Subject: Short stacking cable for our rack switches

We build 40 Gb/s switches that customers link into stacks. We need a short stacking cable with a QSFP+ plug at each end, carrying four 10 Gb/s lanes each way. We expect to take 100,000 cables a year and want to pay no more than 12 dollars each.

The plugs must suit SFF-8436 and SFF-8661. That means an 18.35 x 8.5 mm body in an 18.65 x 8.8 mm cage, 52.4 mm from tip to cage mouth. The stop face is 4.2 mm from the tip and the latch shoulders are 29.6 mm behind it. The 38-contact edge is 16.4 x 1.0 mm at 0.8 mm pitch. It starts 2.5 mm ahead of the stop face, 2.25 mm above the underside. Outside the cage, the rigid body may be 20 mm long and 19 mm wide, and may stand out 3.4 mm above and 1.6 mm below.

We need 400 to 550 mm of cable between the plug bodies. The cabinet door closes 75 mm from the panel. Ports are often all full, and a technician must be able to remove one live plug from the aisle, one-handed and without tools. Plugging in may take 40 N, and release with withdrawal 30 N. A latched plug must hold a 90 N pull on its cable, and the release must survive a 90 N tug.

Each end may draw 50 mW and must identify itself to the switch. The signal path should stay within 10 ohm of 100 ohm. The plugs must not spoil our radio emission results. Conditions are dry, 0 to 70 °C. Keep the whole cable under 120 g, since it hangs from the cages.

We would place this with an ordinary cable-assembly house. Such firms solder, crimp, mould, machine and test in-house, and buy from board makers, platers, turners, foundries, press shops, spring makers, extruders and printers.

---

**Eight pairs through a small opening**

The first choice is what carries the signal. Optics or active copper would allow a thinner cable, but 50 mW shared by eight channels is about 6 mW each, too little for a driver or conditioner. Either would also eat into the 12 dollars. Over half a metre plain copper should do. I estimate 4.5 dB of loss at 5 GHz, still to be measured. The only powered parts are then the identity memory and its few neighbours, at most 6 mA at 3.3 V, or 20 mW.

I take eight shielded 30 AWG pairs in a 6.2 mm jacket, four soldered to each face of a paddle card. A pair is 1.6 x 0.85 mm, and four abreast span 12.2 mm in a room 13.5 mm wide. Conductors of 24 AWG would lose less, but they double the pair to about 1.7 mm thick. Only 1.4 mm is free between the card and the shell's inner wall on the underside.

The card is four-layer FR4, 1.0 mm thick, so the pairs run over ground planes. Its plug-in force must not reach the solder joints, so two round notches in its edges sit on ribs of the shell. I design for 60 N, half as much again as the 40 N allowed. Each rib bears over 0.75 x 1.0 mm, so 60 / 1.5 = 40 MPa, and glass epoxy bears over 200 MPa edgewise.

**A metal box in two halves**

The emission requirement calls for a conductive box that closes round the card and grips the cable shield. At 400,000 half-shells a year, machining would take too much of the price. Folded sheet is cheap, but it doesn't readily give solid latch shoulders, spring wells and threads in one piece. I choose hot-chamber zinc die castings, plated with 8 µm of copper and 8 µm of nickel. Aluminium would be lighter, but the 120 g limit doesn't demand it.

The halves part at mid-height. Screws at all four corners would be the obvious fastening, but at the front only 1.5 mm remains between the card and the module's side, and an M1.6 head is 3.2 mm across. So the cover has two tongues that wedge under 12 degree ramps in posts of the base. It swings down and takes two M1.6 x 6 screws at the rear. They engage 3.25 mm of zinc, two diameters, in threads cut after plating.

Laps on the cover drop into grooves of the base, locate the halves and cover the seam from the latch pockets to the collar. Walls close the front round the card. A 5 mm wide copper foil collar goes over the folded braid, and three ribs in the shells bite it by 0.5 mm all round, joining the shield to both halves.

**Letting go of the flaps**

The cage holds the plug with two spring flaps, which drop behind the shoulders at the sides. Something must lift both at once, worked from the aisle with neighbours on every side. A swinging lever or a button needs a finger at the plug itself, where only 3.4 mm above the body is ours. A straight pull needs no such room, and the same movement withdraws the plug.

So a U-shaped slider runs along both sides, made from one 0.46 mm strip of half-hard 304 stainless steel. Near its tips each arm dips 1.0 mm below the module's side to leave room for the flap, then rises as a cam. The cam slopes at about 21 degrees and rises 0.9 mm. It lifts the flap on to a chamfer 0.35 mm deep, and its crest reaches the shoulder only at the end of the stroke. Ears on the arms run in 5 mm notches of the cover. The ears are 2.5 mm long, so they stop the slider at both ends of its 2.5 mm travel.

A single return spring in the middle would stand where the cable and its anchor pass, so each arm has its own. The spring is 0.3 mm stainless wire, 2 mm outside, with 11 active coils. Its rate is 70,000 x 0.3^4 / (8 x 1.7^3 x 11) = 1.3 N/mm. Compressed by 1.0 mm at rest and 3.5 mm at full stroke, the pair gives 2.6 and 9.2 N. At full stroke each is 4.7 mm long, against about 3.9 mm solid.

The finger end is a TPU loop moulded over the slider's bridge. A short tab would end among the neighbours' boots, which reach 31 mm from the panel. Mine puts its grip 52 to 63 mm out, past the boots and short of the door. Its two rails are 2.5 x 2.2 mm with rounded edges, so a 90 N tug gives 90 / 10.6 = 8.5 MPa.

**Keeping the cable in**

A crimped ring on the braid is the usual anchor, but it is one more piece and one more operation per plug. The cable needs a bend relief anyway, so I let the moulded boot do both jobs. It is soft TPU, which bonds to the PVC jacket.

Inside the shells the boot has a flange, and a keel that reaches into a nose block on the base. I size this for 125 N, to leave margin over 90. The flange alone would bear on 21 mm², at 5.9 MPa, which is more than I want on soft TPU at 70 °C. With the keel there is 41 mm², and the stress falls to 3.0 MPa. The neck between flange and tail has 23 mm² round the cable, or 5.5 MPa.

The tail is cut by seven slots, in turn at the sides and above and below, so that it bends both ways. It ends 31 mm from the panel. Before the door that leaves room for a bend of about 41 mm radius, and I want at least four cable diameters, 25 mm.

**Putting one together**

The boots are moulded on the cut and stripped cable, and the collars wound. The pairs are soldered to the cards and held behind their joints by beads of UV-cured resin. Separately, the tab is moulded on the slider, and the slider's arms are dipped in connector oil. The slider drops into the base with its wings in their grooves, and the springs go into wells behind its lugs. The base then comes up under card, collar and boot. The cover hooks in with the tab held slightly back, swings down and is screwed. The label goes on last, in a shallow recess.

**Against the brief**

- Cage fit: met by the drawn sizes, 18.35 x 8.5 mm in a cage of 18.65 x 8.8 mm, with stop face, shoulders and card edge where the standard puts them.
- Outside the cage: met. The rigid shells are 7.1 mm long and 18.35 mm wide, and stand out 3.0 mm above and 0.3 mm below. The latch's steel ends 13.1 mm out, and 15.6 mm when pulled.
- Cable between bodies: met, about 475 mm.
- Door at 75 mm: met. The tab ends 62.6 mm out, and 65.1 mm when pulled.
- One-handed removal without tools: to be tested in a full panel. The layout asks for one straight pull.
- Plugging in under 40 N: to be tested.
- Release under 30 N: missed at worst. I estimate 13 to 17 N oiled and 20 to 29 N dry, but about 35 N dry with 10 N of pull on the cable. The oil is therefore part of the design, but the miss stays open: before release, softer return springs or a gentler cam must bring the dry force under 30 N too.
- 90 N on the cable: the boot is worked at 125 N, but its bond and the 0.4 mm jacket it grips are still to be worked out; the whole latched plug is to be pull-tested.
- 90 N on the release: the rails carry 8.5 MPa, where stiff TPU breaks at about 40 when cool; the rails at 70 °C and the slider, at an estimated 190 MPa, are to be tested.
- 40 Gb/s: to be tested.
- 100 ohm within 10: missed. I estimate 104 in the tracks and 90 at the soldered lands, but 85 at the blocking capacitors' pads. These are short, and measurement will show what they cost. Even so, before release the card's nearest ground plane must be opened under those pads to lift them to 90 or more, and under the lands, which have nothing in hand, and a sample card measured. The model still lacks these openings in the plane.
- Power: met, 20 mW at most. Identification: by the memory, which isn't in the model yet, to be tested in a switch.
- Emissions: to be tested. About 7 mm of seam on each side, between card and laps, is a plain butt joint. If it leaks, it needs a conductive gasket.
- 0 to 70 °C: to be tested.
- Mass: about 95 g estimated, under 120, to be weighed.
- 12 dollars: not costed; suppliers' quotes must settle it. Passive copper, cast shells, a one-piece slider, no crimp ring and two screws per plug serve it.
- Ordinary cable-assembly house: met. It solders, moulds and taps in-house, and each made-to-order piece comes from a trade you list.

Two more weak spots remain. The cover's lip under the card is only 0.8 mm thick, because the connector needs the space. A force of 39 N on its very edge already gives 39 x 5.8 / 1.6 = 141 MPa, about as far as I would load zinc. The plug therefore needs a cap in transit, and the model has none. And the tab's grip lies less than half a millimetre from a straight cable, so both must bend aside for a finger. Before release the tab's wave must carry the grip further off.

design.py (build123d, millimetres) builds the pieces and their assembly, and ends with product, the parts list, where each made piece names the folder of its shop programs. Its other words: bodies: what moves as one, the first standing still; joins: how the copies of a body hold; joints: a tree, each at 0 in the pose drawn; flexible: thin and springy; stops: copies that meet at the end of a range; springs: their two ends; order: each copy with the way it comes from, and how far; show: about six seconds of the product at work; stands: false if it is held, hung or bolted down; mounted: what a wall, door or bench holds; in_place: wound, tied or threaded where it sits; carries: the load of its use; yearly: how many are made in a year; spec: the ratings, loads, sizes and flows of such a product; turn: leaves its place by turning; tools: tool points with their payload.

FILE: design.py
"""QSFP+ 40 Gb/s passive stacking cable, 0.5 m: two like plugs on a cable of eight twinax pairs.

In a plug, x runs from the tip toward the cable along the cable's axis, z = 0 is the seam
between the shells, and +z is the label side, which is the module's underside.
"""

from math import radians, tan

from build123d import *


# Faces that mate with the cage and its connector: QSFP module, SFF-8436 / SFF-8661
WIDTH, HEIGHT = 18.35, 8.5
SIDE, FACE = WIDTH / 2, HEIGHT / 2
NOSE_X = 52.4  # all that lies before this enters the cage
STOP_X = 4.2  # face that meets the cage's stop tab
SHOULDER_X = STOP_X + 29.6  # faces that the cage's latch flaps hold
RECESS_W, RECESS_DEPTH = 14.5, 1.5  # room for the stop tab
CARD_X, CARD_W, CARD_T, CARD_BEVEL = STOP_X - 2.5, 16.4, 1.0, 0.3
CARD_Z = FACE - 2.25 - CARD_T  # the card's face toward the base
FINGER_PITCH, FINGER_W, FINGER_L = 0.8, 0.6, 3.3
STAGGER = 0.2  # each row stands so far off the card's middle, toward contact 19 and toward contact 38

# Shells
LENGTH = 59.5
WALL, EDGE_R, INSIDE_R, DRAFT = 0.85, 0.25, 0.4, 3
FIT_DRAFT = 1  # on faces that locate or guide
SNUG, FIT, PLAY = 0.05, 0.1, 0.15  # room at what locates, at what only passes, and round what slides
COPPER_UM, NICKEL_UM = 8, 8  # the shells' plating
COAT = (COPPER_UM + NICKEL_UM) / 1000
CRUSH = 0.04  # by so much the hooks and the card's pips are tight once plated, and yield as the screws shut the shells
ROOF_T, LEAD_IN = 2.3, 0.8
NOSE_END, NOSE_H, NOSE_R = 57.3, 3.0, 0.6
HEEL_H, STEP_H = 0.55, 0.3  # the rear stands so far out on the roof side and on the label side
POST_X, POST_END, POST_Y = 8.6, 13.8, 7.9
HOOK_Z, HOOK_REACH, HOOK_GAP = 1.25, 0.9, 0.3  # the cover's tongues wedge under ramps in the posts
HOOK_X = POST_END - HOOK_REACH - HOOK_GAP
HOOK_MOUTH = HOOK_Z + PLAY + 4 * COAT  # room for the plating on tongue, ramp and both faces of the seam
HOOK_FALL = (PLAY + CRUSH) * (POST_END - HOOK_X) / HOOK_REACH
INNER_Y = POST_Y - FIT  # edge of what lies between the other shell's walls
LIP_W, LIP_T, LIP_R = 15, 0.8, 0.8
ROOT_X, ROOT_T = 7.5, 1.5  # the lip thickens behind the connector's face
ROOM_W, THROAT_W, THROAT_X, ROOM_END = 13.5, 10.4, 35, 46.2
LAP_X, LAP_Y, LAP_W, LAP_H, LAP_DRAFT = 35.8, 6, 0.9, 0.8, 5  # the cover's laps, which close the seam and locate it on the base
BULKHEAD_T, CARD_GAP = 1.2, 0.25  # walls that close the front round the card
RIB_X, NOTCH_R = 11.2, 1.0  # ribs of the base stand in the card's notches
PIP_XS, PIP_Y, PIP_D, PIP_TIP = (14.6, 28), 7.25, 0.5, 0.1  # pips of the cover pinch the card on its ledges
LABEL_X, LABEL_L, LABEL_W, LABEL_R, LABEL_T = 25.3, 30, 14, 1.2, 0.1
LABEL_MARGIN, LABEL_SINK = 0.4, 0.15

# Screws, ISO 7045 M1.6 x 6
SCREW_X, SCREW_PITCH = 56.1, 11.8
SCREWS = [(SCREW_X, side * SCREW_PITCH / 2) for side in (1, -1)]
SCREW_D, SCREW_L, HEAD_D, HEAD_H = 1.6, 6, 3.2, 1.3
SEAT_Z, SEAT_D, CLEAR_D = 2.75, 3.7, 1.9
TAP_DRILL, TAP_DEPTH, DRILL_DEPTH = 1.25, 3.85, 4.4

# Latch slider
STROKE = 2.5
STRIP, BEND_R, FOLD_R = 0.46, 0.5, 0.7
ARM_H, CAM_H, DIP = 4.4, 1.6, 1.0
ARM_IN = SIDE - FIT - STRIP  # an arm's inner face: with all its play, it stays within the module's width
ARM_Y, CHANNEL_Y, DIP_Y = ARM_IN + STRIP / 2, ARM_IN - PLAY, SIDE - DIP - STRIP / 2
POCKET_Y = SIDE - DIP - STRIP - SNUG  # the dip rides on this floor, which keeps the cam up under the cage's flap
LEAD_L, LEAD_DEPTH = 1, 0.35  # ramp over which a lifted flap leaves the shoulder
ARM_X, CAM_TIP = SHOULDER_X + 1, 30.4  # between these the arm is a narrow cam, in a slot through the shoulder
CREST = 0.08  # what the bend's radius takes off the cam's corner
WING_L, WING_H = 1.6, 0.9  # wings on the dip run in grooves of both shells, and hold the arm in
LUG_X, LUG_L, LUG_Y, RELIEF = 43.8, 1.6, 6.25, 0.7  # spring lug, folded in from the arm's edge between two reliefs
LUG_Z, LUG_ROOT = (STRIP - ARM_H) / 2, STRIP + BEND_R - ARM_H / 2
EAR_X, EAR_L, EAR_H = 52.8, 2.5, 1.2  # the ears' notches in the cover end the stroke both ways
GUSSET_L, GUSSET_H = 3.5, 2.2  # the arm widens into a cheek, which is bare metal down to its fold
BRIDGE_X, BRIDGE_END, BRIDGE_Z = NOSE_END + PLAY, 61, -6.35
FOLD_Z = BRIDGE_Z + STRIP + FOLD_R
TONGUE_END, TONGUE_W, KEY_PITCH, KEY_D = 65.5, 14, 4.4, 2
KEYS = [(x, k * KEY_PITCH) for x in (59.4, 63) for k in (-1, 0, 1)]  # the tab keys through these holes in bridge and tongue
# An arm in plan: the dip under the cage's flap, the cam, whose crest reaches the flap only at the end of the stroke, and a lead-in
ARM_LINE = [(TONGUE_END, ARM_Y), (40.5, ARM_Y), (37, DIP_Y), (SHOULDER_X, DIP_Y), (SHOULDER_X - STROKE, ARM_Y + CREST), (CAM_TIP, ARM_Y - 0.4)]
# An arm from the side, from the front of its cheek round the cam to the rear of its cheek: x, z, corner radius
ARM_TIP = [(CAM_TIP, CAM_H / 2, 0.3), (ARM_X, CAM_H / 2, 0.3), (ARM_X, ARM_H / 2 + WING_H, 0.4), (ARM_X + WING_L, ARM_H / 2 + WING_H, 0.4),
           (ARM_X + WING_L, ARM_H / 2, 0.15)]
LUG_NOTCH = [(LUG_X + RELIEF, -ARM_H / 2, 0.25), (LUG_X + RELIEF, LUG_ROOT + 0.3, 0.25),
             (LUG_X - LUG_L - RELIEF, LUG_ROOT + 0.3, 0.25), (LUG_X - LUG_L - RELIEF, -ARM_H / 2, 0.25)]
ARM_SHAPE = [(BRIDGE_X, -ARM_H / 2 - GUSSET_H, 1), (BRIDGE_X - GUSSET_L, -ARM_H / 2, 2), *LUG_NOTCH, *((x, -z, r) for x, z, r in ARM_TIP[::-1]), *ARM_TIP,
             (EAR_X, ARM_H / 2, 0.2), (EAR_X, ARM_H / 2 + EAR_H, 0), (EAR_X + EAR_L, ARM_H / 2 + EAR_H, 0), (EAR_X + EAR_L, ARM_H / 2, 0.2),
             (LENGTH - PLAY, ARM_H / 2, 0.5), (LENGTH - PLAY, 0, 2), (BRIDGE_END, FOLD_Z + 0.5, 0.5)]
TONGUE_SHAPE = [(BRIDGE_END, TONGUE_W / 2, 0.3), (TONGUE_END, TONGUE_W / 2, 1)]  # x, y, corner radius

# Return springs
SPRING_D, SPRING_WIRE, SPRING_COILS, SPRING_FREE, SPRING_FITTED = 2, 0.3, 11, 8.2, 7.2
SPRING_Y, SPRING_BORE = 7.25, 2.2
WELL_X, WELL_END = LUG_X - LUG_L - 2 * PLAY, LUG_X + SPRING_FITTED  # a well in the base holds each spring while the cover is off

# Pull tab: its origin lies at the front of the slider's bridge, in the middle of the strip
TAB_AT = Pos(BRIDGE_X, 0, BRIDGE_Z + STRIP / 2)
TAB_L, TAB_W, TAB_T, TAB_R = 58, 2 * ARM_IN, 2.2, 4.5
RAIL_W, TAB_EDGE_R = 2.5, 0.5
WINDOW_X, WINDOW_END, WINDOW_R = 9.5, 46.5, 1.5
TAB_WAVE, END_SLOPE = [(12, 0), (29, 0.4), (44, 2.3), (TAB_L + 1, 0.2)], -0.25  # x and z of the middle of its thickness
WEB_BELOW, WEB_ABOVE = 0.7, 0.3  # the grip's web, from that middle
GRIP_RIBS, GRIP_PITCH, GRIP_L, GRIP_W = 3, 2.2, 9.5, 0.9
SCOOP_R, SCOOP_DEPTH, DENT = 14, 0.7, 0.7  # the rim gives way to the cable

# Boot: its origin lies on the shells' rear face
BOOT_L, BOOT_H = 23.5, 8.8
BOOT_ROWS = [(0.1, 6.2), (11, 5.7), (BOOT_L, 4.5)]  # x, radius
SLOTS, SLOT_X, SLOT_PITCH, SLOT_W, SLOT_SKIN = 7, 11.3, 1.75, 0.8, 0.65
SIDE_SLOT_Y, TOP_SLOT_Z = 3.1, 2.3
FLANGE_X, FLANGE_END, FLANGE_W = 51.7, 54.2, 11.4
KEEL_X, KEEL_L, KEEL_H = 53.1, 3.5, 6.2  # the flange reaches down into the base's nose block
KEEL_CORE_D, KEEL_CORE_PITCH, KEEL_CORE_DEPTH = 1.2, 2.2, 2.3
NECK_W, NECK_H, FLARE_L, FLARE_W, FLARE_H = 8.6, 7.6, 1.3, 10.6, 8  # the neck flares into the boot's root

# Cable: its pairs, foil and braid are one body, in which each transmit pair crosses to the far plug's receive pads
CABLE_D = 6.2
JACKET_X, CORE_D, CORE_L = 46.4, 5.4, 1.5
COLLAR_D, COLLAR_L = 6.8, 5  # foil over the folded braid
BITE_XS, BITE_H, BITE_W = (47.4, 48.9, 50.4), 0.5, 1.2  # ribs of the shells that press the collar into the jacket

# Paddle card and the pairs on it
# A pair's foil, insulation and wires are one body
CARD_END, CARD_BODY_W, CARD_R = 29, 15.4, 0.5
CARD_STEP = (7.5, 8.2)  # between these the card narrows, clear of the posts
PAIR_W, PAIR_T, WIRE_D, WIRE_PITCH = 1.6, 0.85, 0.25, 0.8  # 30 AWG twinax
PAIR_X, BARE_L, DRAIN_Y = 23.5, 2.4, 1.2  # where the foil ends, the bare wire before it, and the drain wire beside the pair
PAIRS = [(2.9, (0.9, 1.7)), (5.3, (1.6, 0.55))]  # y on the card; y and z in the cable's core
RESIN_X, RESIN_L, RESIN_W, RESIN_T = 26.5, 3.5, 12.7, 1.1

PLUGS = [Location((-86.5, -41.7, FACE + NOSE_H), (0, 0, 65)), Location((84, -42.2, FACE + NOSE_H), (0, 0, 108.5))]
COIL = [(-34, 51, 8.4), (-5, 59, 6.5), (24, 56, 6), (45, 36, 7.5), (47, 4, 7), (28.5, -24.5, 4.2), (2.5, -35, 3.2),
        (-25.5, -25, 5), (-43, 3.5, 9.5), (-37, 36, 14), (-13, 58.5, 14.5), (17, 66.5, 12), (43, 57.5, 9.5)]


def lean(height, degrees=DRAFT):
    """How far a drafted face runs in over its height."""
    return height * tan(radians(degrees))


def span(x0, x1, y0, y1, mode=Mode.ADD):
    """A rectangle between two corners, in the open sketch."""
    with Locations(((x0 + x1) / 2, (y0 + y1) / 2)):
        return Rectangle(abs(x1 - x0), abs(y1 - y0), mode=mode)


def outline(points, mode=Mode.ADD):
    """A polygon in the open sketch; its corners may run either way round."""
    area = sum(a[0] * b[1] - a[1] * b[0] for a, b in zip(points, [*points[1:], points[0]]))
    return Polygon(*(points if area > 0 else points[::-1]), align=None, mode=mode)


def rounded(corners):
    """A polygon in the open sketch, each corner with its own radius."""
    face = outline([corner[:2] for corner in corners], mode=Mode.PRIVATE).face()
    for x, y, radius in corners:
        if radius:
            face = face.fillet_2d(radius, [face.vertices().sort_by_distance((x, y))[0]])
    return add(face)


def both_sides(corners):
    """A half outline and its mirror image about the x axis."""
    return [*corners, *((x, -y, *rest) for x, y, *rest in corners[::-1])]


def flank_edges(part, z):
    """The long edges where the two sides meet the face at z."""
    return [e for e in part.edges().filter_by(Axis.X) if abs(abs(e.center().Y) - SIDE) < 0.01 and abs(e.center().Z - z) < 0.01]


def boot_anchor():
    """The part of the boot that the shells hold: flange, keel and neck."""
    top, root = NECK_H / 2 + FIT, LENGTH + BOOT_ROWS[0][0]
    with BuildPart() as anchor:
        with BuildSketch(Plane.YZ.offset(FLANGE_X)):
            SlotOverall(FLANGE_W, NECK_H)
        extrude(amount=FLANGE_END - FLANGE_X)
        # The flange leans back, clear of the shells' thin walls in the cage
        with BuildSketch(Plane.XZ):
            side = [(FLANGE_X, 0), (KEEL_X - FIT, top), (FLANGE_END - lean(top), top), (FLANGE_END, 0)]
            outline(side + [(x, -z) for x, z in side[2:0:-1]])
        extrude(amount=SIDE, both=True, mode=Mode.INTERSECT)
        for x, width, height in ((KEEL_X, NECK_W, NECK_H), (root - FLARE_L, NECK_W, NECK_H), (root, FLARE_W, FLARE_H)):
            with BuildSketch(Plane.YZ.offset(x)):
                SlotOverall(width, height)
        loft(ruled=True)
        with BuildSketch(), Locations((KEEL_X + KEEL_L / 2, 0)):
            RectangleRounded(KEEL_L, NECK_W - 2 * FIT, 1)
        extrude(amount=-KEEL_H, taper=DRAFT)
    return anchor.part


def clamp_ribs():
    """The rings by which the shells bite the cable."""
    with BuildPart() as ribs:
        with BuildSketch(), Locations(*((x, (COLLAR_D - BITE_H) / 2) for x in BITE_XS)):
            Trapezoid(BITE_W, BITE_H, 60, rotation=180)
        revolve(axis=Axis.X)
    return ribs.part


def laps(room):
    """The cover's two laps, grown by this room. Each widens into a key that shuts a spring's well."""
    front, key, rear = LAP_X - room, WELL_X - FIT - room, WELL_END + FIT + room
    inner, outer = LAP_Y - room, LAP_Y + LAP_W + room
    with BuildPart() as lap:
        with BuildSketch():
            outline([(front, inner), (rear, inner), (rear, SIDE), (key, SIDE), (key, outer), (front, outer)])
        extrude(amount=-LAP_H - 3 * room, taper=LAP_DRAFT)
        mirror(about=Plane.XZ)
    return lap.part


def shell_room(front):
    """All that the two shells leave free along their seam, behind a bulkhead that ends at x = front."""
    edge = ARM_H / 2 + PLAY
    floor = POCKET_Y - lean(edge, FIT_DRAFT / 2)
    ramp_end, ramp_start = (x + STROKE + 4 * PLAY for x, _ in ARM_LINE[1:3])
    with BuildPart() as room:
        # Channel for an arm and its cheek
        with BuildSketch(Plane.XZ.offset(-SIDE)):
            outline([(SHOULDER_X + 1, edge), (SHOULDER_X + 1, -edge), (NOSE_END - GUSSET_L, -edge), (NOSE_END, -edge - GUSSET_H),
                     (NOSE_END, -HEIGHT), (LENGTH + 1, -HEIGHT), (LENGTH + 1, edge)])
        extrude(amount=SIDE - CHANNEL_Y)
        # Latch pocket behind the shoulder, and the cam's slot through the shoulder
        with BuildSketch():
            outline([(SHOULDER_X - 2 * LEAD_L, SIDE + LEAD_DEPTH), (SHOULDER_X, SIDE - LEAD_DEPTH), (SHOULDER_X, floor),
                     (ramp_start, floor), (ramp_end, CHANNEL_Y + FIT), (ramp_end, SIDE + LEAD_DEPTH)])
        extrude(amount=edge, both=True, taper=FIT_DRAFT / 2)
        with BuildSketch():
            span(CAM_TIP - 2 * PLAY, ARM_X, floor, SIDE + LEAD_DEPTH)
        extrude(amount=CAM_H / 2 + PLAY, both=True, taper=FIT_DRAFT / 2)
        # Grooves for the wings, as long as the slider's way in
        with BuildSketch():
            span(ARM_X - 2 * PLAY, ARM_X + WING_L + STROKE + 4 * PLAY, floor, SIDE - DIP + FIT + POCKET_Y - floor)
        extrude(amount=edge + WING_H, both=True, taper=FIT_DRAFT / 2)
        mirror(about=Plane.XZ)
        # Room for the card's parts, and the throat where the pairs gather
        for x0, x1, width in ((front, THROAT_X, ROOM_W), (THROAT_X - 3, ROOM_END, THROAT_W)):
            with BuildPart() as hollow:
                with BuildSketch(), Locations(((x0 + x1) / 2, 0)):
                    RectangleRounded(x1 - x0, width, 1)
                extrude(amount=FACE - WALL, both=True, taper=DRAFT)
                levels = hollow.edges().group_by(Axis.Z)
                fillet(levels[0] + levels[-1], INSIDE_R)
        # Ribbed clamp for the shield collar, and the boot's seat
        with BuildPart():
            with BuildSketch(Plane.YZ.offset(ROOM_END - 1)):
                Circle(COLLAR_D / 2)
            extrude(amount=KEEL_X - ROOM_END + 1)
            add(clamp_ribs(), mode=Mode.SUBTRACT)
        add(boot_anchor())
    return room.part


def base_casting():
    """The base shell before it is drilled and tapped."""
    nose, heel, roof = -FACE - NOSE_H, -FACE - HEEL_H, ROOF_T - FACE
    with BuildPart() as base:
        # Side view: roof, hook post, seam, heel and nose block
        with BuildSketch(Plane.XZ):
            rounded([(2 * LEAD_IN, -FACE, 0), (0, LEAD_IN - FACE, EDGE_R), (0, roof, EDGE_R), (POST_X - lean(FACE - roof, 2), roof, INSIDE_R),
                     (POST_X, FACE, 0), (POST_END - lean(FACE - HOOK_Z, 1), FACE, 0), (POST_END, HOOK_MOUTH, 0), (HOOK_X, HOOK_MOUTH - HOOK_FALL, 0),
                     (HOOK_X, 0, 0), (LENGTH - lean(FACE, 1), 0, 0), (LENGTH, heel, 0), (NOSE_END, heel, INSIDE_R),
                     (NOSE_END - lean(NOSE_H), nose, NOSE_R), (NOSE_X + lean(NOSE_H), nose, NOSE_R), (NOSE_X, -FACE, 0)])
        extrude(amount=SIDE, both=True)
        fillet(flank_edges(base, -FACE), EDGE_R)
        # Recess that ends in the stop face
        with BuildSketch(Plane.XY.offset(-FACE)):
            RectangleRounded(2 * STOP_X, RECESS_W, INSIDE_R)
        extrude(amount=RECESS_DEPTH, taper=FIT_DRAFT, mode=Mode.SUBTRACT)
        # Gap between the posts
        with BuildSketch(Plane.XY.offset(FACE)):
            Rectangle(2 * CARD_END, 2 * (POST_Y + lean(FACE, FIT_DRAFT)))
        extrude(amount=-FACE, taper=FIT_DRAFT, mode=Mode.SUBTRACT)
        fillet(base.edges().group_by(Axis.Z)[-1], INSIDE_R)
        # Bulkhead and ledges under the card, ribs in its notches
        with BuildSketch():
            span(POST_X, POST_X + BULKHEAD_T, -POST_Y, POST_Y)
        extrude(amount=CARD_Z - CARD_GAP, taper=DRAFT)
        with BuildSketch():
            span(POST_X, HOOK_X, ROOM_W / 2, POST_Y + WALL)
            span(POST_X, CARD_END, ROOM_W / 2, INNER_Y)
            mirror(about=Plane.XZ)
        extrude(amount=CARD_Z, taper=DRAFT)
        with BuildSketch(Plane.XY.offset(CARD_Z)), Locations((RIB_X, POST_Y), (RIB_X, -POST_Y)):
            Circle(NOTCH_R - SNUG)
        extrude(amount=CARD_T + PLAY, taper=DRAFT)
        add(shell_room(POST_X + BULKHEAD_T), mode=Mode.SUBTRACT)
        # Grooves for the cover's laps, and under their keys the wells for lugs and springs
        add(laps(SNUG + 2 * COAT), mode=Mode.SUBTRACT)
        with BuildSketch(Plane.YZ.offset(WELL_X)):
            outline([(LAP_Y + SNUG, 0), (LUG_Y - PLAY, -ARM_H / 2 - PLAY), (SIDE, -ARM_H / 2 - PLAY), (SIDE, 0)])
            with Locations((SPRING_Y, LUG_Z)):
                Circle(SPRING_BORE / 2)
            mirror(about=Plane.YZ)
        extrude(amount=WELL_END - WELL_X, mode=Mode.SUBTRACT)
    return base.part


def make_base_shell():
    with BuildPart() as base:
        add(base_casting())
        with Locations(*SCREWS):
            Hole(SCREW_D / 2, TAP_DEPTH)
            Hole(TAP_DRILL / 2, DRILL_DEPTH)
    return base.part


def screw_seats():
    """The cover's two cored, counterbored holes."""
    with BuildPart() as seats:
        for z, top, diameter, draft in ((0, SEAT_Z, CLEAR_D, DRAFT), (SEAT_Z, FACE + STEP_H, SEAT_D, 2 * DRAFT)):
            with Locations(*((x, y, (z + top) / 2) for x, y in SCREWS)):
                Cone(diameter / 2, diameter / 2 + lean(top - z, draft), top - z)
    return seats.part

def make_cover_shell():
    top, lip_z, root_z = FACE + STEP_H, FACE - LIP_T, FACE - ROOT_T
    wall_x, tongue_x, rebate_z = POST_END + HOOK_GAP, POST_END - HOOK_REACH, CARD_Z + CARD_T + PLAY
    with BuildPart() as cover:
        # Side view: lip, tongue for the hook, seam, and the step where the cage ends
        with BuildSketch(Plane.XZ):
            rounded([(CARD_X, FACE, EDGE_R), (CARD_X, lip_z, EDGE_R), (ROOT_X, lip_z, INSIDE_R), (POST_X, root_z, INSIDE_R),
                     (wall_x, root_z, 0), (wall_x, HOOK_Z, HOOK_GAP), (tongue_x, HOOK_Z, 0), (tongue_x, HOOK_GAP, 0),
                     (wall_x, 0, 0), (LENGTH - lean(FACE, 1), 0, 0), (LENGTH, top, 0), (NOSE_X, top, 0), (NOSE_X, FACE, 0)])
        extrude(amount=SIDE, both=True)
        # The lip's plan, which leaves room for the base's posts
        with BuildSketch(Plane.XY.offset(root_z)):
            span(0, wall_x, -WIDTH, WIDTH)
            with BuildSketch(mode=Mode.SUBTRACT):
                rounded(both_sides([(CARD_X, LIP_W / 2, LIP_R), (POST_X - 0.6, LIP_W / 2, LIP_R), (POST_X, INNER_Y, LIP_R), (wall_x, INNER_Y, 0)]))
        extrude(amount=ROOT_T, mode=Mode.SUBTRACT)
        fillet(flank_edges(cover, FACE) + flank_edges(cover, top), EDGE_R)
        # Rebate for the card's edges, the gap between card and bulkhead, and the pips
        with BuildSketch():
            span(0, CARD_END + CARD_GAP, -POST_Y, POST_Y)
        extrude(amount=rebate_z, taper=FIT_DRAFT, mode=Mode.SUBTRACT)
        with BuildSketch():
            Rectangle(2 * (wall_x + 2 * BULKHEAD_T), ROOM_W - 2 * CARD_GAP)
        extrude(amount=rebate_z + CARD_GAP, taper=DRAFT, mode=Mode.SUBTRACT)
        with Locations(*((x, side * PIP_Y, rebate_z) for x in PIP_XS for side in (1, -1))):
            Cone(PIP_TIP / 2, PIP_D / 2, PLAY + CRUSH, align=(Align.CENTER, Align.CENTER, Align.MAX))
        add(laps(0))
        add(shell_room(wall_x + BULKHEAD_T), mode=Mode.SUBTRACT)
        # Notches in which the slider's ears travel
        with BuildSketch():
            span(EAR_X, EAR_X + EAR_L + STROKE, CHANNEL_Y, SIDE)
            mirror(about=Plane.XZ)
        extrude(amount=ARM_H / 2 + EAR_H + PLAY, mode=Mode.SUBTRACT)
        # Recess for the label, seats for the screws
        with BuildSketch(Plane.XY.offset(FACE)), Locations((LABEL_X, 0)):
            RectangleRounded(LABEL_L + 2 * LABEL_MARGIN, LABEL_W + 2 * LABEL_MARGIN, LABEL_R + LABEL_MARGIN)
        extrude(amount=-LABEL_SINK, mode=Mode.SUBTRACT)
        add(screw_seats(), mode=Mode.SUBTRACT)
    return cover.part


def strip(plane, points, radius):
    """The edge of a strip that is bent along these middle points."""
    with BuildSketch(plane) as edge:
        with BuildLine():
            FilletPolyline(*points, radius=radius + STRIP / 2)
        trace(line_width=STRIP)
    return edge.sketch


def make_latch_slider():
    bridge_z = BRIDGE_Z + STRIP / 2
    with BuildPart() as slider:
        # One arm: its side view, cut to the dip and cam of its plan
        with BuildSketch(Plane.XZ.offset(-SIDE)):
            rounded([(BRIDGE_X, FOLD_Z, 0), *ARM_SHAPE, (BRIDGE_END, FOLD_Z, 0)])
        extrude(amount=SIDE - POCKET_Y)
        extrude(strip(Plane.XY, ARM_LINE, BEND_R), amount=HEIGHT, both=True, mode=Mode.INTERSECT)
        # Spring lug
        extrude(strip(Plane.YZ.offset(LUG_X), [(ARM_Y, 0), (ARM_Y, LUG_Z), (LUG_Y, LUG_Z)], BEND_R), amount=LUG_L, dir=(-1, 0, 0))
        # Half of the bridge: fold and tongue
        fold = [(ARM_Y, FOLD_Z + PLAY), (ARM_Y, bridge_z), (0, bridge_z)]
        extrude(strip(Plane.YZ.offset(BRIDGE_X), fold, FOLD_R), amount=BRIDGE_END - BRIDGE_X, dir=(1, 0, 0))
        with BuildSketch(Plane.XY.offset(BRIDGE_Z)):
            rounded([(BRIDGE_X, 0, 0), (BRIDGE_X, TONGUE_W / 2 + 0.5, 0), (BRIDGE_END, TONGUE_W / 2 + 0.5, 0), *TONGUE_SHAPE, (TONGUE_END, 0, 0)])
        extrude(amount=STRIP)
        mirror(about=Plane.XZ)
        with Locations((0, 0, BRIDGE_Z + STRIP)), Locations(*KEYS):
            Hole(KEY_D / 2, STRIP)
    return slider.part


def tab_layer(below, above, reach=1):
    """A layer that follows the pull tab's wave, between two heights over its middle, and reaches so far past it."""
    end, end_z = TAB_WAVE[-1]
    with BuildPart() as layer:
        with BuildSketch(Plane.XZ):
            with BuildLine():
                for height in (below, above):
                    wave = [(x, z + height) for x, z in TAB_WAVE]
                    Line((-reach, height), wave[0])
                    Spline(*wave, tangents=[(1, 0), (1, END_SLOPE)], tangent_scalars=(1, 1))
                    Line(wave[-1], (end + reach, end_z + height))
                for x, z in ((-reach, 0), (end + reach, end_z)):
                    Line((x, z + below), (x, z + above))
            make_face()
        extrude(amount=TAB_W / 2 + reach, both=True)
    return layer.part


def tab_moulding():
    """The pull tab's outer shape, without the room that the slider takes in it."""
    side, window_w, rim_x = TAB_W / 2, TAB_W - 2 * RAIL_W, TAB_L - DENT - RAIL_W
    end, end_z = TAB_WAVE[-1]
    with BuildPart() as tab:
        # Head, two rails and the rim of the grip
        with BuildSketch() as loop:
            with BuildLine():
                Polyline((TAB_L + DENT, side), (0, side), (0, -side), (TAB_L + DENT, -side))
                ThreePointArc((TAB_L + DENT, -side), (TAB_L - DENT, 0), (TAB_L + DENT, side))
            make_face()
            fillet(loop.vertices().group_by(Axis.X)[-1], TAB_R)
            with Locations(((WINDOW_X + rim_x) / 2, 0)):
                RectangleRounded(rim_x - WINDOW_X, window_w, TAB_R - RAIL_W, mode=Mode.SUBTRACT)
        extrude(amount=HEIGHT, both=True)
        add(tab_layer(-TAB_T / 2, TAB_T / 2), mode=Mode.INTERSECT)
        upright = [f for f in tab.faces() if abs(f.normal_at().Z) < 0.01 and f.center().X > 1]
        fillet({e for f in upright for e in f.edges() if abs(e.tangent_at().Z) < 0.5}, TAB_EDGE_R)
        # The head fills the slider's folds
        with BuildSketch():
            span(0, BRIDGE_END - BRIDGE_X, -side, side)
        extrude(amount=TAB_T / 2)
        # Scoop in the rim
        with BuildSketch(Plane((end, 0, end_z + TAB_T / 2 - SCOOP_DEPTH), x_dir=(0, 1, 0), z_dir=(1, 0, END_SLOPE))), Locations((0, SCOOP_R)):
            Circle(SCOOP_R)
        extrude(amount=-2 * RAIL_W, mode=Mode.SUBTRACT)
        # Web of the grip
        with BuildPart():
            with BuildSketch():
                with Locations(((WINDOW_END + rim_x) / 2, 0)):
                    RectangleRounded(rim_x - WINDOW_END + 2 * WINDOW_R, TAB_W - RAIL_W, WINDOW_R)
                with Locations((WINDOW_END - 2 * WINDOW_R, 0)):
                    RectangleRounded(4 * WINDOW_R, window_w + 0.2, WINDOW_R, mode=Mode.SUBTRACT)
            extrude(amount=HEIGHT, both=True)
            add(tab_layer(-WEB_BELOW, WEB_ABOVE), mode=Mode.INTERSECT)
        # Ribs for the finger, on the face away from the cable
        with BuildPart():
            with BuildSketch(), Locations(((WINDOW_END + rim_x) / 2, 0)), GridLocations(GRIP_PITCH, 0, GRIP_RIBS, 1):
                SlotOverall(GRIP_L, GRIP_W, rotation=90)
            extrude(amount=HEIGHT, both=True)
            add(tab_layer(-TAB_T / 2, 0), mode=Mode.INTERSECT)
    return tab.part


def make_pull_tab():
    with BuildPart() as tab:
        add(tab_moulding())
        add(TAB_AT.inverse() * make_latch_slider(), mode=Mode.SUBTRACT)
    return tab.part


def make_boot():
    root = BOOT_ROWS[0][0]
    with BuildPart() as boot:
        # Tapered body, flat above and below
        with BuildSketch():
            rounded([(root, 0, 0), (*BOOT_ROWS[0], 0), (*BOOT_ROWS[1], 20), (*BOOT_ROWS[2], 0.5), (BOOT_L, 0, 0)])
        revolve(axis=Axis.X)
        Box(3 * BOOT_L, WIDTH, BOOT_H, mode=Mode.INTERSECT)
        # Slots of the tail, in turn at the sides and above and below
        for k in range(SLOTS):
            with BuildSketch(Plane.YZ.offset(SLOT_X + k * SLOT_PITCH)):
                Rectangle(WIDTH, WIDTH)
                Rectangle(*((WIDTH, 2 * TOP_SLOT_Z) if k % 2 else (2 * SIDE_SLOT_Y, WIDTH)), mode=Mode.SUBTRACT)
                Circle(CABLE_D / 2 + SLOT_SKIN, mode=Mode.SUBTRACT)
            extrude(amount=SLOT_W / 2, both=True, mode=Mode.SUBTRACT)
        # The anchor, its keel cored out
        add(Pos(-LENGTH, 0, 0) * boot_anchor())
        with BuildSketch(Plane.XY.offset(-KEEL_H)), Locations((KEEL_X + KEEL_L / 2 - LENGTH, 0)), GridLocations(0, KEEL_CORE_PITCH, 1, 3):
            Circle(KEEL_CORE_D / 2)
        extrude(amount=KEEL_CORE_DEPTH, taper=FIT_DRAFT, mode=Mode.SUBTRACT)
        with Locations(Plane.YZ):
            Hole(CABLE_D / 2)
    return boot.part


def make_return_spring():
    with BuildPart() as spring:
        with BuildSketch():
            Circle(SPRING_D / 2)
            Circle(SPRING_D / 2 - SPRING_WIRE, mode=Mode.SUBTRACT)
        extrude(amount=SPRING_FITTED)
    return spring.part


def card_outline():
    """The paddle card in plan: tongue, body and the two notches."""
    with BuildSketch() as plan:
        rounded(both_sides([(CARD_X, CARD_W / 2, CARD_R), (CARD_STEP[0], CARD_W / 2, 0), (CARD_STEP[1], CARD_BODY_W / 2, NOTCH_R),
                            (CARD_END, CARD_BODY_W / 2, CARD_R)]))
        with Locations((RIB_X, POST_Y), (RIB_X, -POST_Y)):
            Circle(NOTCH_R, mode=Mode.SUBTRACT)
    return plan.sketch


def make_paddle_card():
    with BuildPart() as card:
        extrude(card_outline(), amount=CARD_T)
        # Bevel on both faces of the leading edge
        with BuildSketch(Plane.XZ):
            for z, way in ((0, 1), (CARD_T, -1)):
                outline([(CARD_X, z), (CARD_X + CARD_BEVEL, z), (CARD_X, z + way * CARD_BEVEL)])
        extrude(amount=CARD_W, both=True, mode=Mode.SUBTRACT)
    return card.part


def make_label():
    with BuildPart() as label:
        with BuildSketch():
            RectangleRounded(LABEL_L, LABEL_W, LABEL_R)
        extrude(amount=LABEL_T)
    return label.part


def make_screw():
    with BuildPart() as screw:
        Cylinder(HEAD_D / 2, HEAD_H, align=(Align.CENTER, Align.CENTER, Align.MIN))
        fillet(screw.edges().group_by(Axis.Z)[-1], HEAD_H / 2)
        Cylinder(SCREW_D / 2, SCREW_L, align=(Align.CENTER, Align.CENTER, Align.MAX))
        with Locations((0, 0, HEAD_H)), PolarLocations(0, 2, angular_range=180):
            Box(SCREW_D, SCREW_D / 4, HEAD_H, mode=Mode.SUBTRACT)
    return screw.part


def make_shield_collar():
    with BuildPart() as collar:
        with BuildSketch(Plane.YZ):
            Circle(COLLAR_D / 2)
            Circle(CABLE_D / 2, mode=Mode.SUBTRACT)
        extrude(amount=COLLAR_L)
    return collar.part


def strand(section, points, ruled=True):
    """A wire or a pair of this section, through points that follow each other along x."""
    with BuildPart() as wire:
        loft([Pos(point) * (Plane.YZ * section) for point in points], ruled=ruled)
    return wire.part


def make_pair_ends():
    """The cable's stripped end: eight pairs fan out to both faces of the card, each with two conductors and a drain wire."""
    core_x, middle = JACKET_X - CORE_L, CARD_Z + CARD_T / 2
    pair, wire = SlotOverall(PAIR_W, PAIR_T), Circle(WIRE_D / 2)
    with BuildPart() as ends:
        with BuildSketch(Plane.YZ.offset(core_x)):
            Circle(CORE_D / 2)
        extrude(amount=CORE_L)
        for face in (1, -1):
            z, pad_z = (middle + face * (CARD_T + thickness) / 2 for thickness in (PAIR_T, WIRE_D))
            for y, (core_y, core_z) in PAIRS:
                # Flat on the card, then in a gentle S to its place in the core
                add(strand(pair, [(PAIR_X, y, z), (CARD_END, y, z)]))
                add(strand(pair, [(CARD_END + t * (core_x - CARD_END), y + eased * (core_y - y), z + eased * (face * core_z - z))
                                  for t, eased in ((0, 0), (0.25, 0.16), (0.5, 0.5), (0.75, 0.84), (1, 1))], ruled=False))
                # The bare wires bend down on to their pads
                for wire_y in (y - WIRE_PITCH / 2, y + WIRE_PITCH / 2):
                    add(strand(wire, [(PAIR_X, wire_y, z), (PAIR_X - 1, wire_y, pad_z), (PAIR_X - BARE_L, wire_y, pad_z)]))
                # The drain wire leaves the foil at the side, clear of them
                add(strand(wire, [(PAIR_X + 1, y - PAIR_W / 2 + WIRE_D, z), (PAIR_X, y - DRAIN_Y, pad_z), (PAIR_X - BARE_L, y - DRAIN_Y, pad_z)]))
        mirror(about=Plane.XZ)
    return ends.part


def make_pair_retainer():
    """A bead of resin across the four pairs on one face of the card, which is z = 0."""
    with BuildPart() as bead:
        with BuildSketch():
            RectangleRounded(RESIN_L, RESIN_W, 1)
        extrude(amount=RESIN_T)
        fillet(bead.edges().group_by(Axis.Z)[-1], RESIN_T / 3)
        with BuildSketch(Plane.YZ), Locations(*((side * y, PAIR_T / 2) for y, _ in PAIRS for side in (1, -1))):
            SlotOverall(PAIR_W, PAIR_T)
            Rectangle(PAIR_W, PAIR_T, align=(Align.CENTER, Align.MAX))
        extrude(amount=RESIN_L, both=True, mode=Mode.SUBTRACT)
    return bead.part


def at(plug, x, y=0, z=0):
    return (plug * Pos(x, y, z)).position


def along(plug):
    """The way from a plug's tip toward its cable."""
    return at(plug, 1) - at(plug, 0)


def make_cable():
    first, second = PLUGS
    start, end = (at(plug, LENGTH + BOOT_L) for plug in PLUGS)
    with BuildPart() as cable:
        with BuildLine() as path:
            Line(at(first, JACKET_X), start)
            Spline(start, *COIL, end, tangents=[along(first), -along(second)], tangent_scalars=(1, 1))
            Line(end, at(second, JACKET_X))
        with BuildSketch(Plane(at(first, JACKET_X), z_dir=along(first))):
            Circle(CABLE_D / 2)
        sweep(path=path.wire())
        # Dents that the shells' ribs press into the jacket
        add([plug * clamp_ribs() for plug in PLUGS], mode=Mode.SUBTRACT)
    return cable.part


if __name__ == "__main__":
    base, cover, slider, tab, boot = make_base_shell(), make_cover_shell(), make_latch_slider(), make_pull_tab(), make_boot()
    spring, card, label, screw = make_return_spring(), make_paddle_card(), make_label(), make_screw()
    cable, pairs, collar, retainer = make_cable(), make_pair_ends(), make_shield_collar(), make_pair_retainer()
    card_faces = [Location((RESIN_X, 0, CARD_Z + CARD_T)), Location((RESIN_X, 0, CARD_Z), (180, 0, 0))]
    assembly = Compound(children=[
        Location() * cable,  # Cable-1
        *[plug * base for plug in PLUGS],  # Base shell
        *[plug * cover for plug in PLUGS],  # Cover shell
        *[plug * Pos(x, y, SEAT_Z) * screw for plug in PLUGS for x, y in SCREWS],  # Screw
        *[plug * slider for plug in PLUGS],  # Latch slider
        *[plug * TAB_AT * tab for plug in PLUGS],  # Pull tab
        *[plug * Location((LUG_X, y, LUG_Z), (0, 90, 0)) * spring for plug in PLUGS for y in (SPRING_Y, -SPRING_Y)],  # Return spring
        *[plug * Location((0, 0, CARD_Z + CARD_T), (180, 0, 0)) * card for plug in PLUGS],  # Paddle card
        *[plug * pairs for plug in PLUGS],  # Pair ends
        *[plug * face * retainer for plug in PLUGS for face in card_faces],  # Pair retainer
        *[plug * Pos(JACKET_X, 0, 0) * collar for plug in PLUGS],  # Shield collar
        *[plug * Pos(LENGTH, 0, 0) * boot for plug in PLUGS],  # Boot
        *[plug * Pos(LABEL_X, 0, FACE - LABEL_SINK) * label for plug in PLUGS],  # Label
    ])

ENDS = list(enumerate(PLUGS, 1))
TWINAX = "twinax cable, 8 shielded pairs 30 AWG, 100 ohm, foil and braid, 6.2 mm jacket"
product = {
    "name": "QSFP+ 40G passive stacking cable, 0.5 m",
    "yearly": 100000,
    "pieces": {
        "Base shell": {"folder": "base_shell", "material": "zinc", "finish": "nickel"},
        "Cover shell": {"folder": "cover_shell", "material": "zinc", "finish": "nickel"},
        "Latch slider": {"folder": "latch_slider", "material": "stainless steel 304", "finish": "stainless steel"},
        "Pull tab": {"folder": "pull_tab", "material": "TPU", "finish": "black plastic"},  # a stiff grade, Shore 65 D
        "Return spring": {"folder": "return_spring", "material": "stainless steel 304", "finish": "stainless steel"},
        "Paddle card": {"folder": "paddle_card", "material": "FR4", "finish": "green"},
        "Boot": {"folder": "boot", "material": "TPU", "finish": "black rubber"},  # a soft grade, Shore 90 A
        "Label": {"folder": "label", "material": "PET", "finish": "white plastic"},
        "Screw": {"bought": "ISO7045 M1.6x6"},  # bought with a locking patch on its thread
        "Cable": {"bought": TWINAX, "material": "PVC", "finish": "black rubber", "grams": 26},
        "Pair ends": {"bought": TWINAX, "material": "copper", "finish": "aluminium", "grams": 0.6},
        # The collar takes in the folded braid under its foil, and is drawn as wound, before the ribs dent it
        "Shield collar": {"bought": "copper foil tape 5 mm, conductive adhesive", "material": "copper", "finish": "copper", "grams": 0.2, "flexible": True},
        "Pair retainer": {"bought": "UV-curing acrylic adhesive", "material": "acrylic", "finish": "clear", "grams": 0.04},
    },
    "bodies": {"frame": [], **{f"slider {n}": [f"Latch slider-{n}", f"Pull tab-{n}"] for n, _ in ENDS}},
    "joins": [join for n, _ in ENDS for join in (
        [f"Pull tab-{n}", f"Latch slider-{n}", "overmould"],
        [f"Boot-{n}", "Cable-1", "overmould"],
        [f"Shield collar-{n}", "Cable-1", "glue"],
        *([f"Shield collar-{n}", f"{shell}-{n}", "clamp"] for shell in ("Base shell", "Cover shell")),
        [f"Pair ends-{n}", f"Paddle card-{n}", "solder"],
        *([f"Pair retainer-{k}", f"{other}-{n}", "glue"] for k in (2 * n - 1, 2 * n) for other in ("Paddle card", "Pair ends")),
        [f"Label-{n}", f"Cover shell-{n}", "glue"])],
    "joints": [{"name": f"latch {n}", "type": "slide", "on": "frame", "moves": f"slider {n}", "at": at(plug, LUG_X), "axis": along(plug), "range": [0, STROKE]}
               for n, plug in ENDS],
    "stops": [{"joint": f"latch {n}", "at": end, "between": [f"Latch slider-{n}", f"Cover shell-{n}"]} for n, _ in ENDS for end in (0, STROKE)],
    "springs": [{"copy": f"Return spring-{k}", "from": [f"slider {n}", at(plug, LUG_X, y, LUG_Z)], "to": ["frame", at(plug, WELL_END, y, LUG_Z)]}
                for n, plug in ENDS for k, y in ((2 * n - 1, SPRING_Y), (2 * n, -SPRING_Y))],

    "order": [{"put": ["Cable-1", "Pair ends-1", "Pair ends-2"]}] + [step for n, plug in ENDS for step in (
        {"put": [f"Boot-{n}"], "in_place": "poured"},  # injection moulded on the jacket
        {"put": [f"Shield collar-{n}"], "in_place": "wound"},
        {"put": [f"Paddle card-{n}"], "from": -along(plug), "travel": 12},
        {"put": [f"Pair retainer-{2 * n - 1}", f"Pair retainer-{2 * n}"], "in_place": "poured"},
        {"group": f"latch {n}", "steps": [
            {"put": [f"Latch slider-{n}"]},
            {"put": [f"Pull tab-{n}"], "in_place": "poured"}]},  # injection moulded on the slider
        {"group": f"base {n}", "steps": [
            {"put": [f"Base shell-{n}"]},
            {"put": [f"@latch {n}"], "path": [along(plug) * (STROKE + 2 * PLAY), [0, 0, 15]]},
            # Each spring is squeezed to its fitted length as it goes in
            {"put": [f"Return spring-{2 * n - 1}", f"Return spring-{2 * n}"], "from": [0, 0, 1], "travel": 8}]},
        {"put": [f"@base {n}"], "from": [0, 0, -1], "travel": 20},
        # The tab is held a little back, so that the ears enter their notches
        {"put": [f"Cover shell-{n}"], "turn": {"at": at(plug, POST_END, 0, HOOK_Z), "axis": at(plug, 0, -1) - at(plug, 0), "angle": 6},
         "path": [along(plug) * (HOOK_REACH + HOOK_GAP), [0, 0, 12]]},
        {"put": [f"Screw-{2 * n - 1}", f"Screw-{2 * n}"], "from": [0, 0, 1], "travel": 10},
        {"put": [f"Label-{n}"], "from": [0, 0, 1], "travel": 5})],
    "show": [{"move": {joint: to for joint in joints}, "seconds": 1}
             for joints in (["latch 1"], ["latch 2"], ["latch 1", "latch 2"]) for to in (STROKE, 0)],
    "stands": False,
    "mounted": ["Base shell-1", "Base shell-2"],  # in use, the switches' cages hold both shells of each plug
    "carries": [{"on": ["Boot-1"], "newtons": 125, "way": along(PLUGS[0])}],  # a pull on the boot, as much as the cage's latch holds
    "spec": {
        "mates": [["Base shell-1", "QSFP module"], ["Base shell-2", "QSFP module"]],
        "swap": {"pull": along(PLUGS[0]), "grip": "Pull tab-1", "release": "latch 1", "tools": False},  # the other plug likewise
        "loads": [{"joint": "latch 1", "newtons": 30},  # extraction
                  {"on": "Cable-1", "newtons": 125, "way": along(PLUGS[0]), "at": at(PLUGS[0], LENGTH + BOOT_L)},  # the same pull on the cable
                  {"on": "Paddle card-1", "newtons": 60, "way": along(PLUGS[0]), "at": at(PLUGS[0], CARD_X, 0, CARD_Z + CARD_T / 2)}],  # insertion
        "volts": 3.3, "watts": 0.02, "grams": 95, "celsius": [0, 70],
    },
}
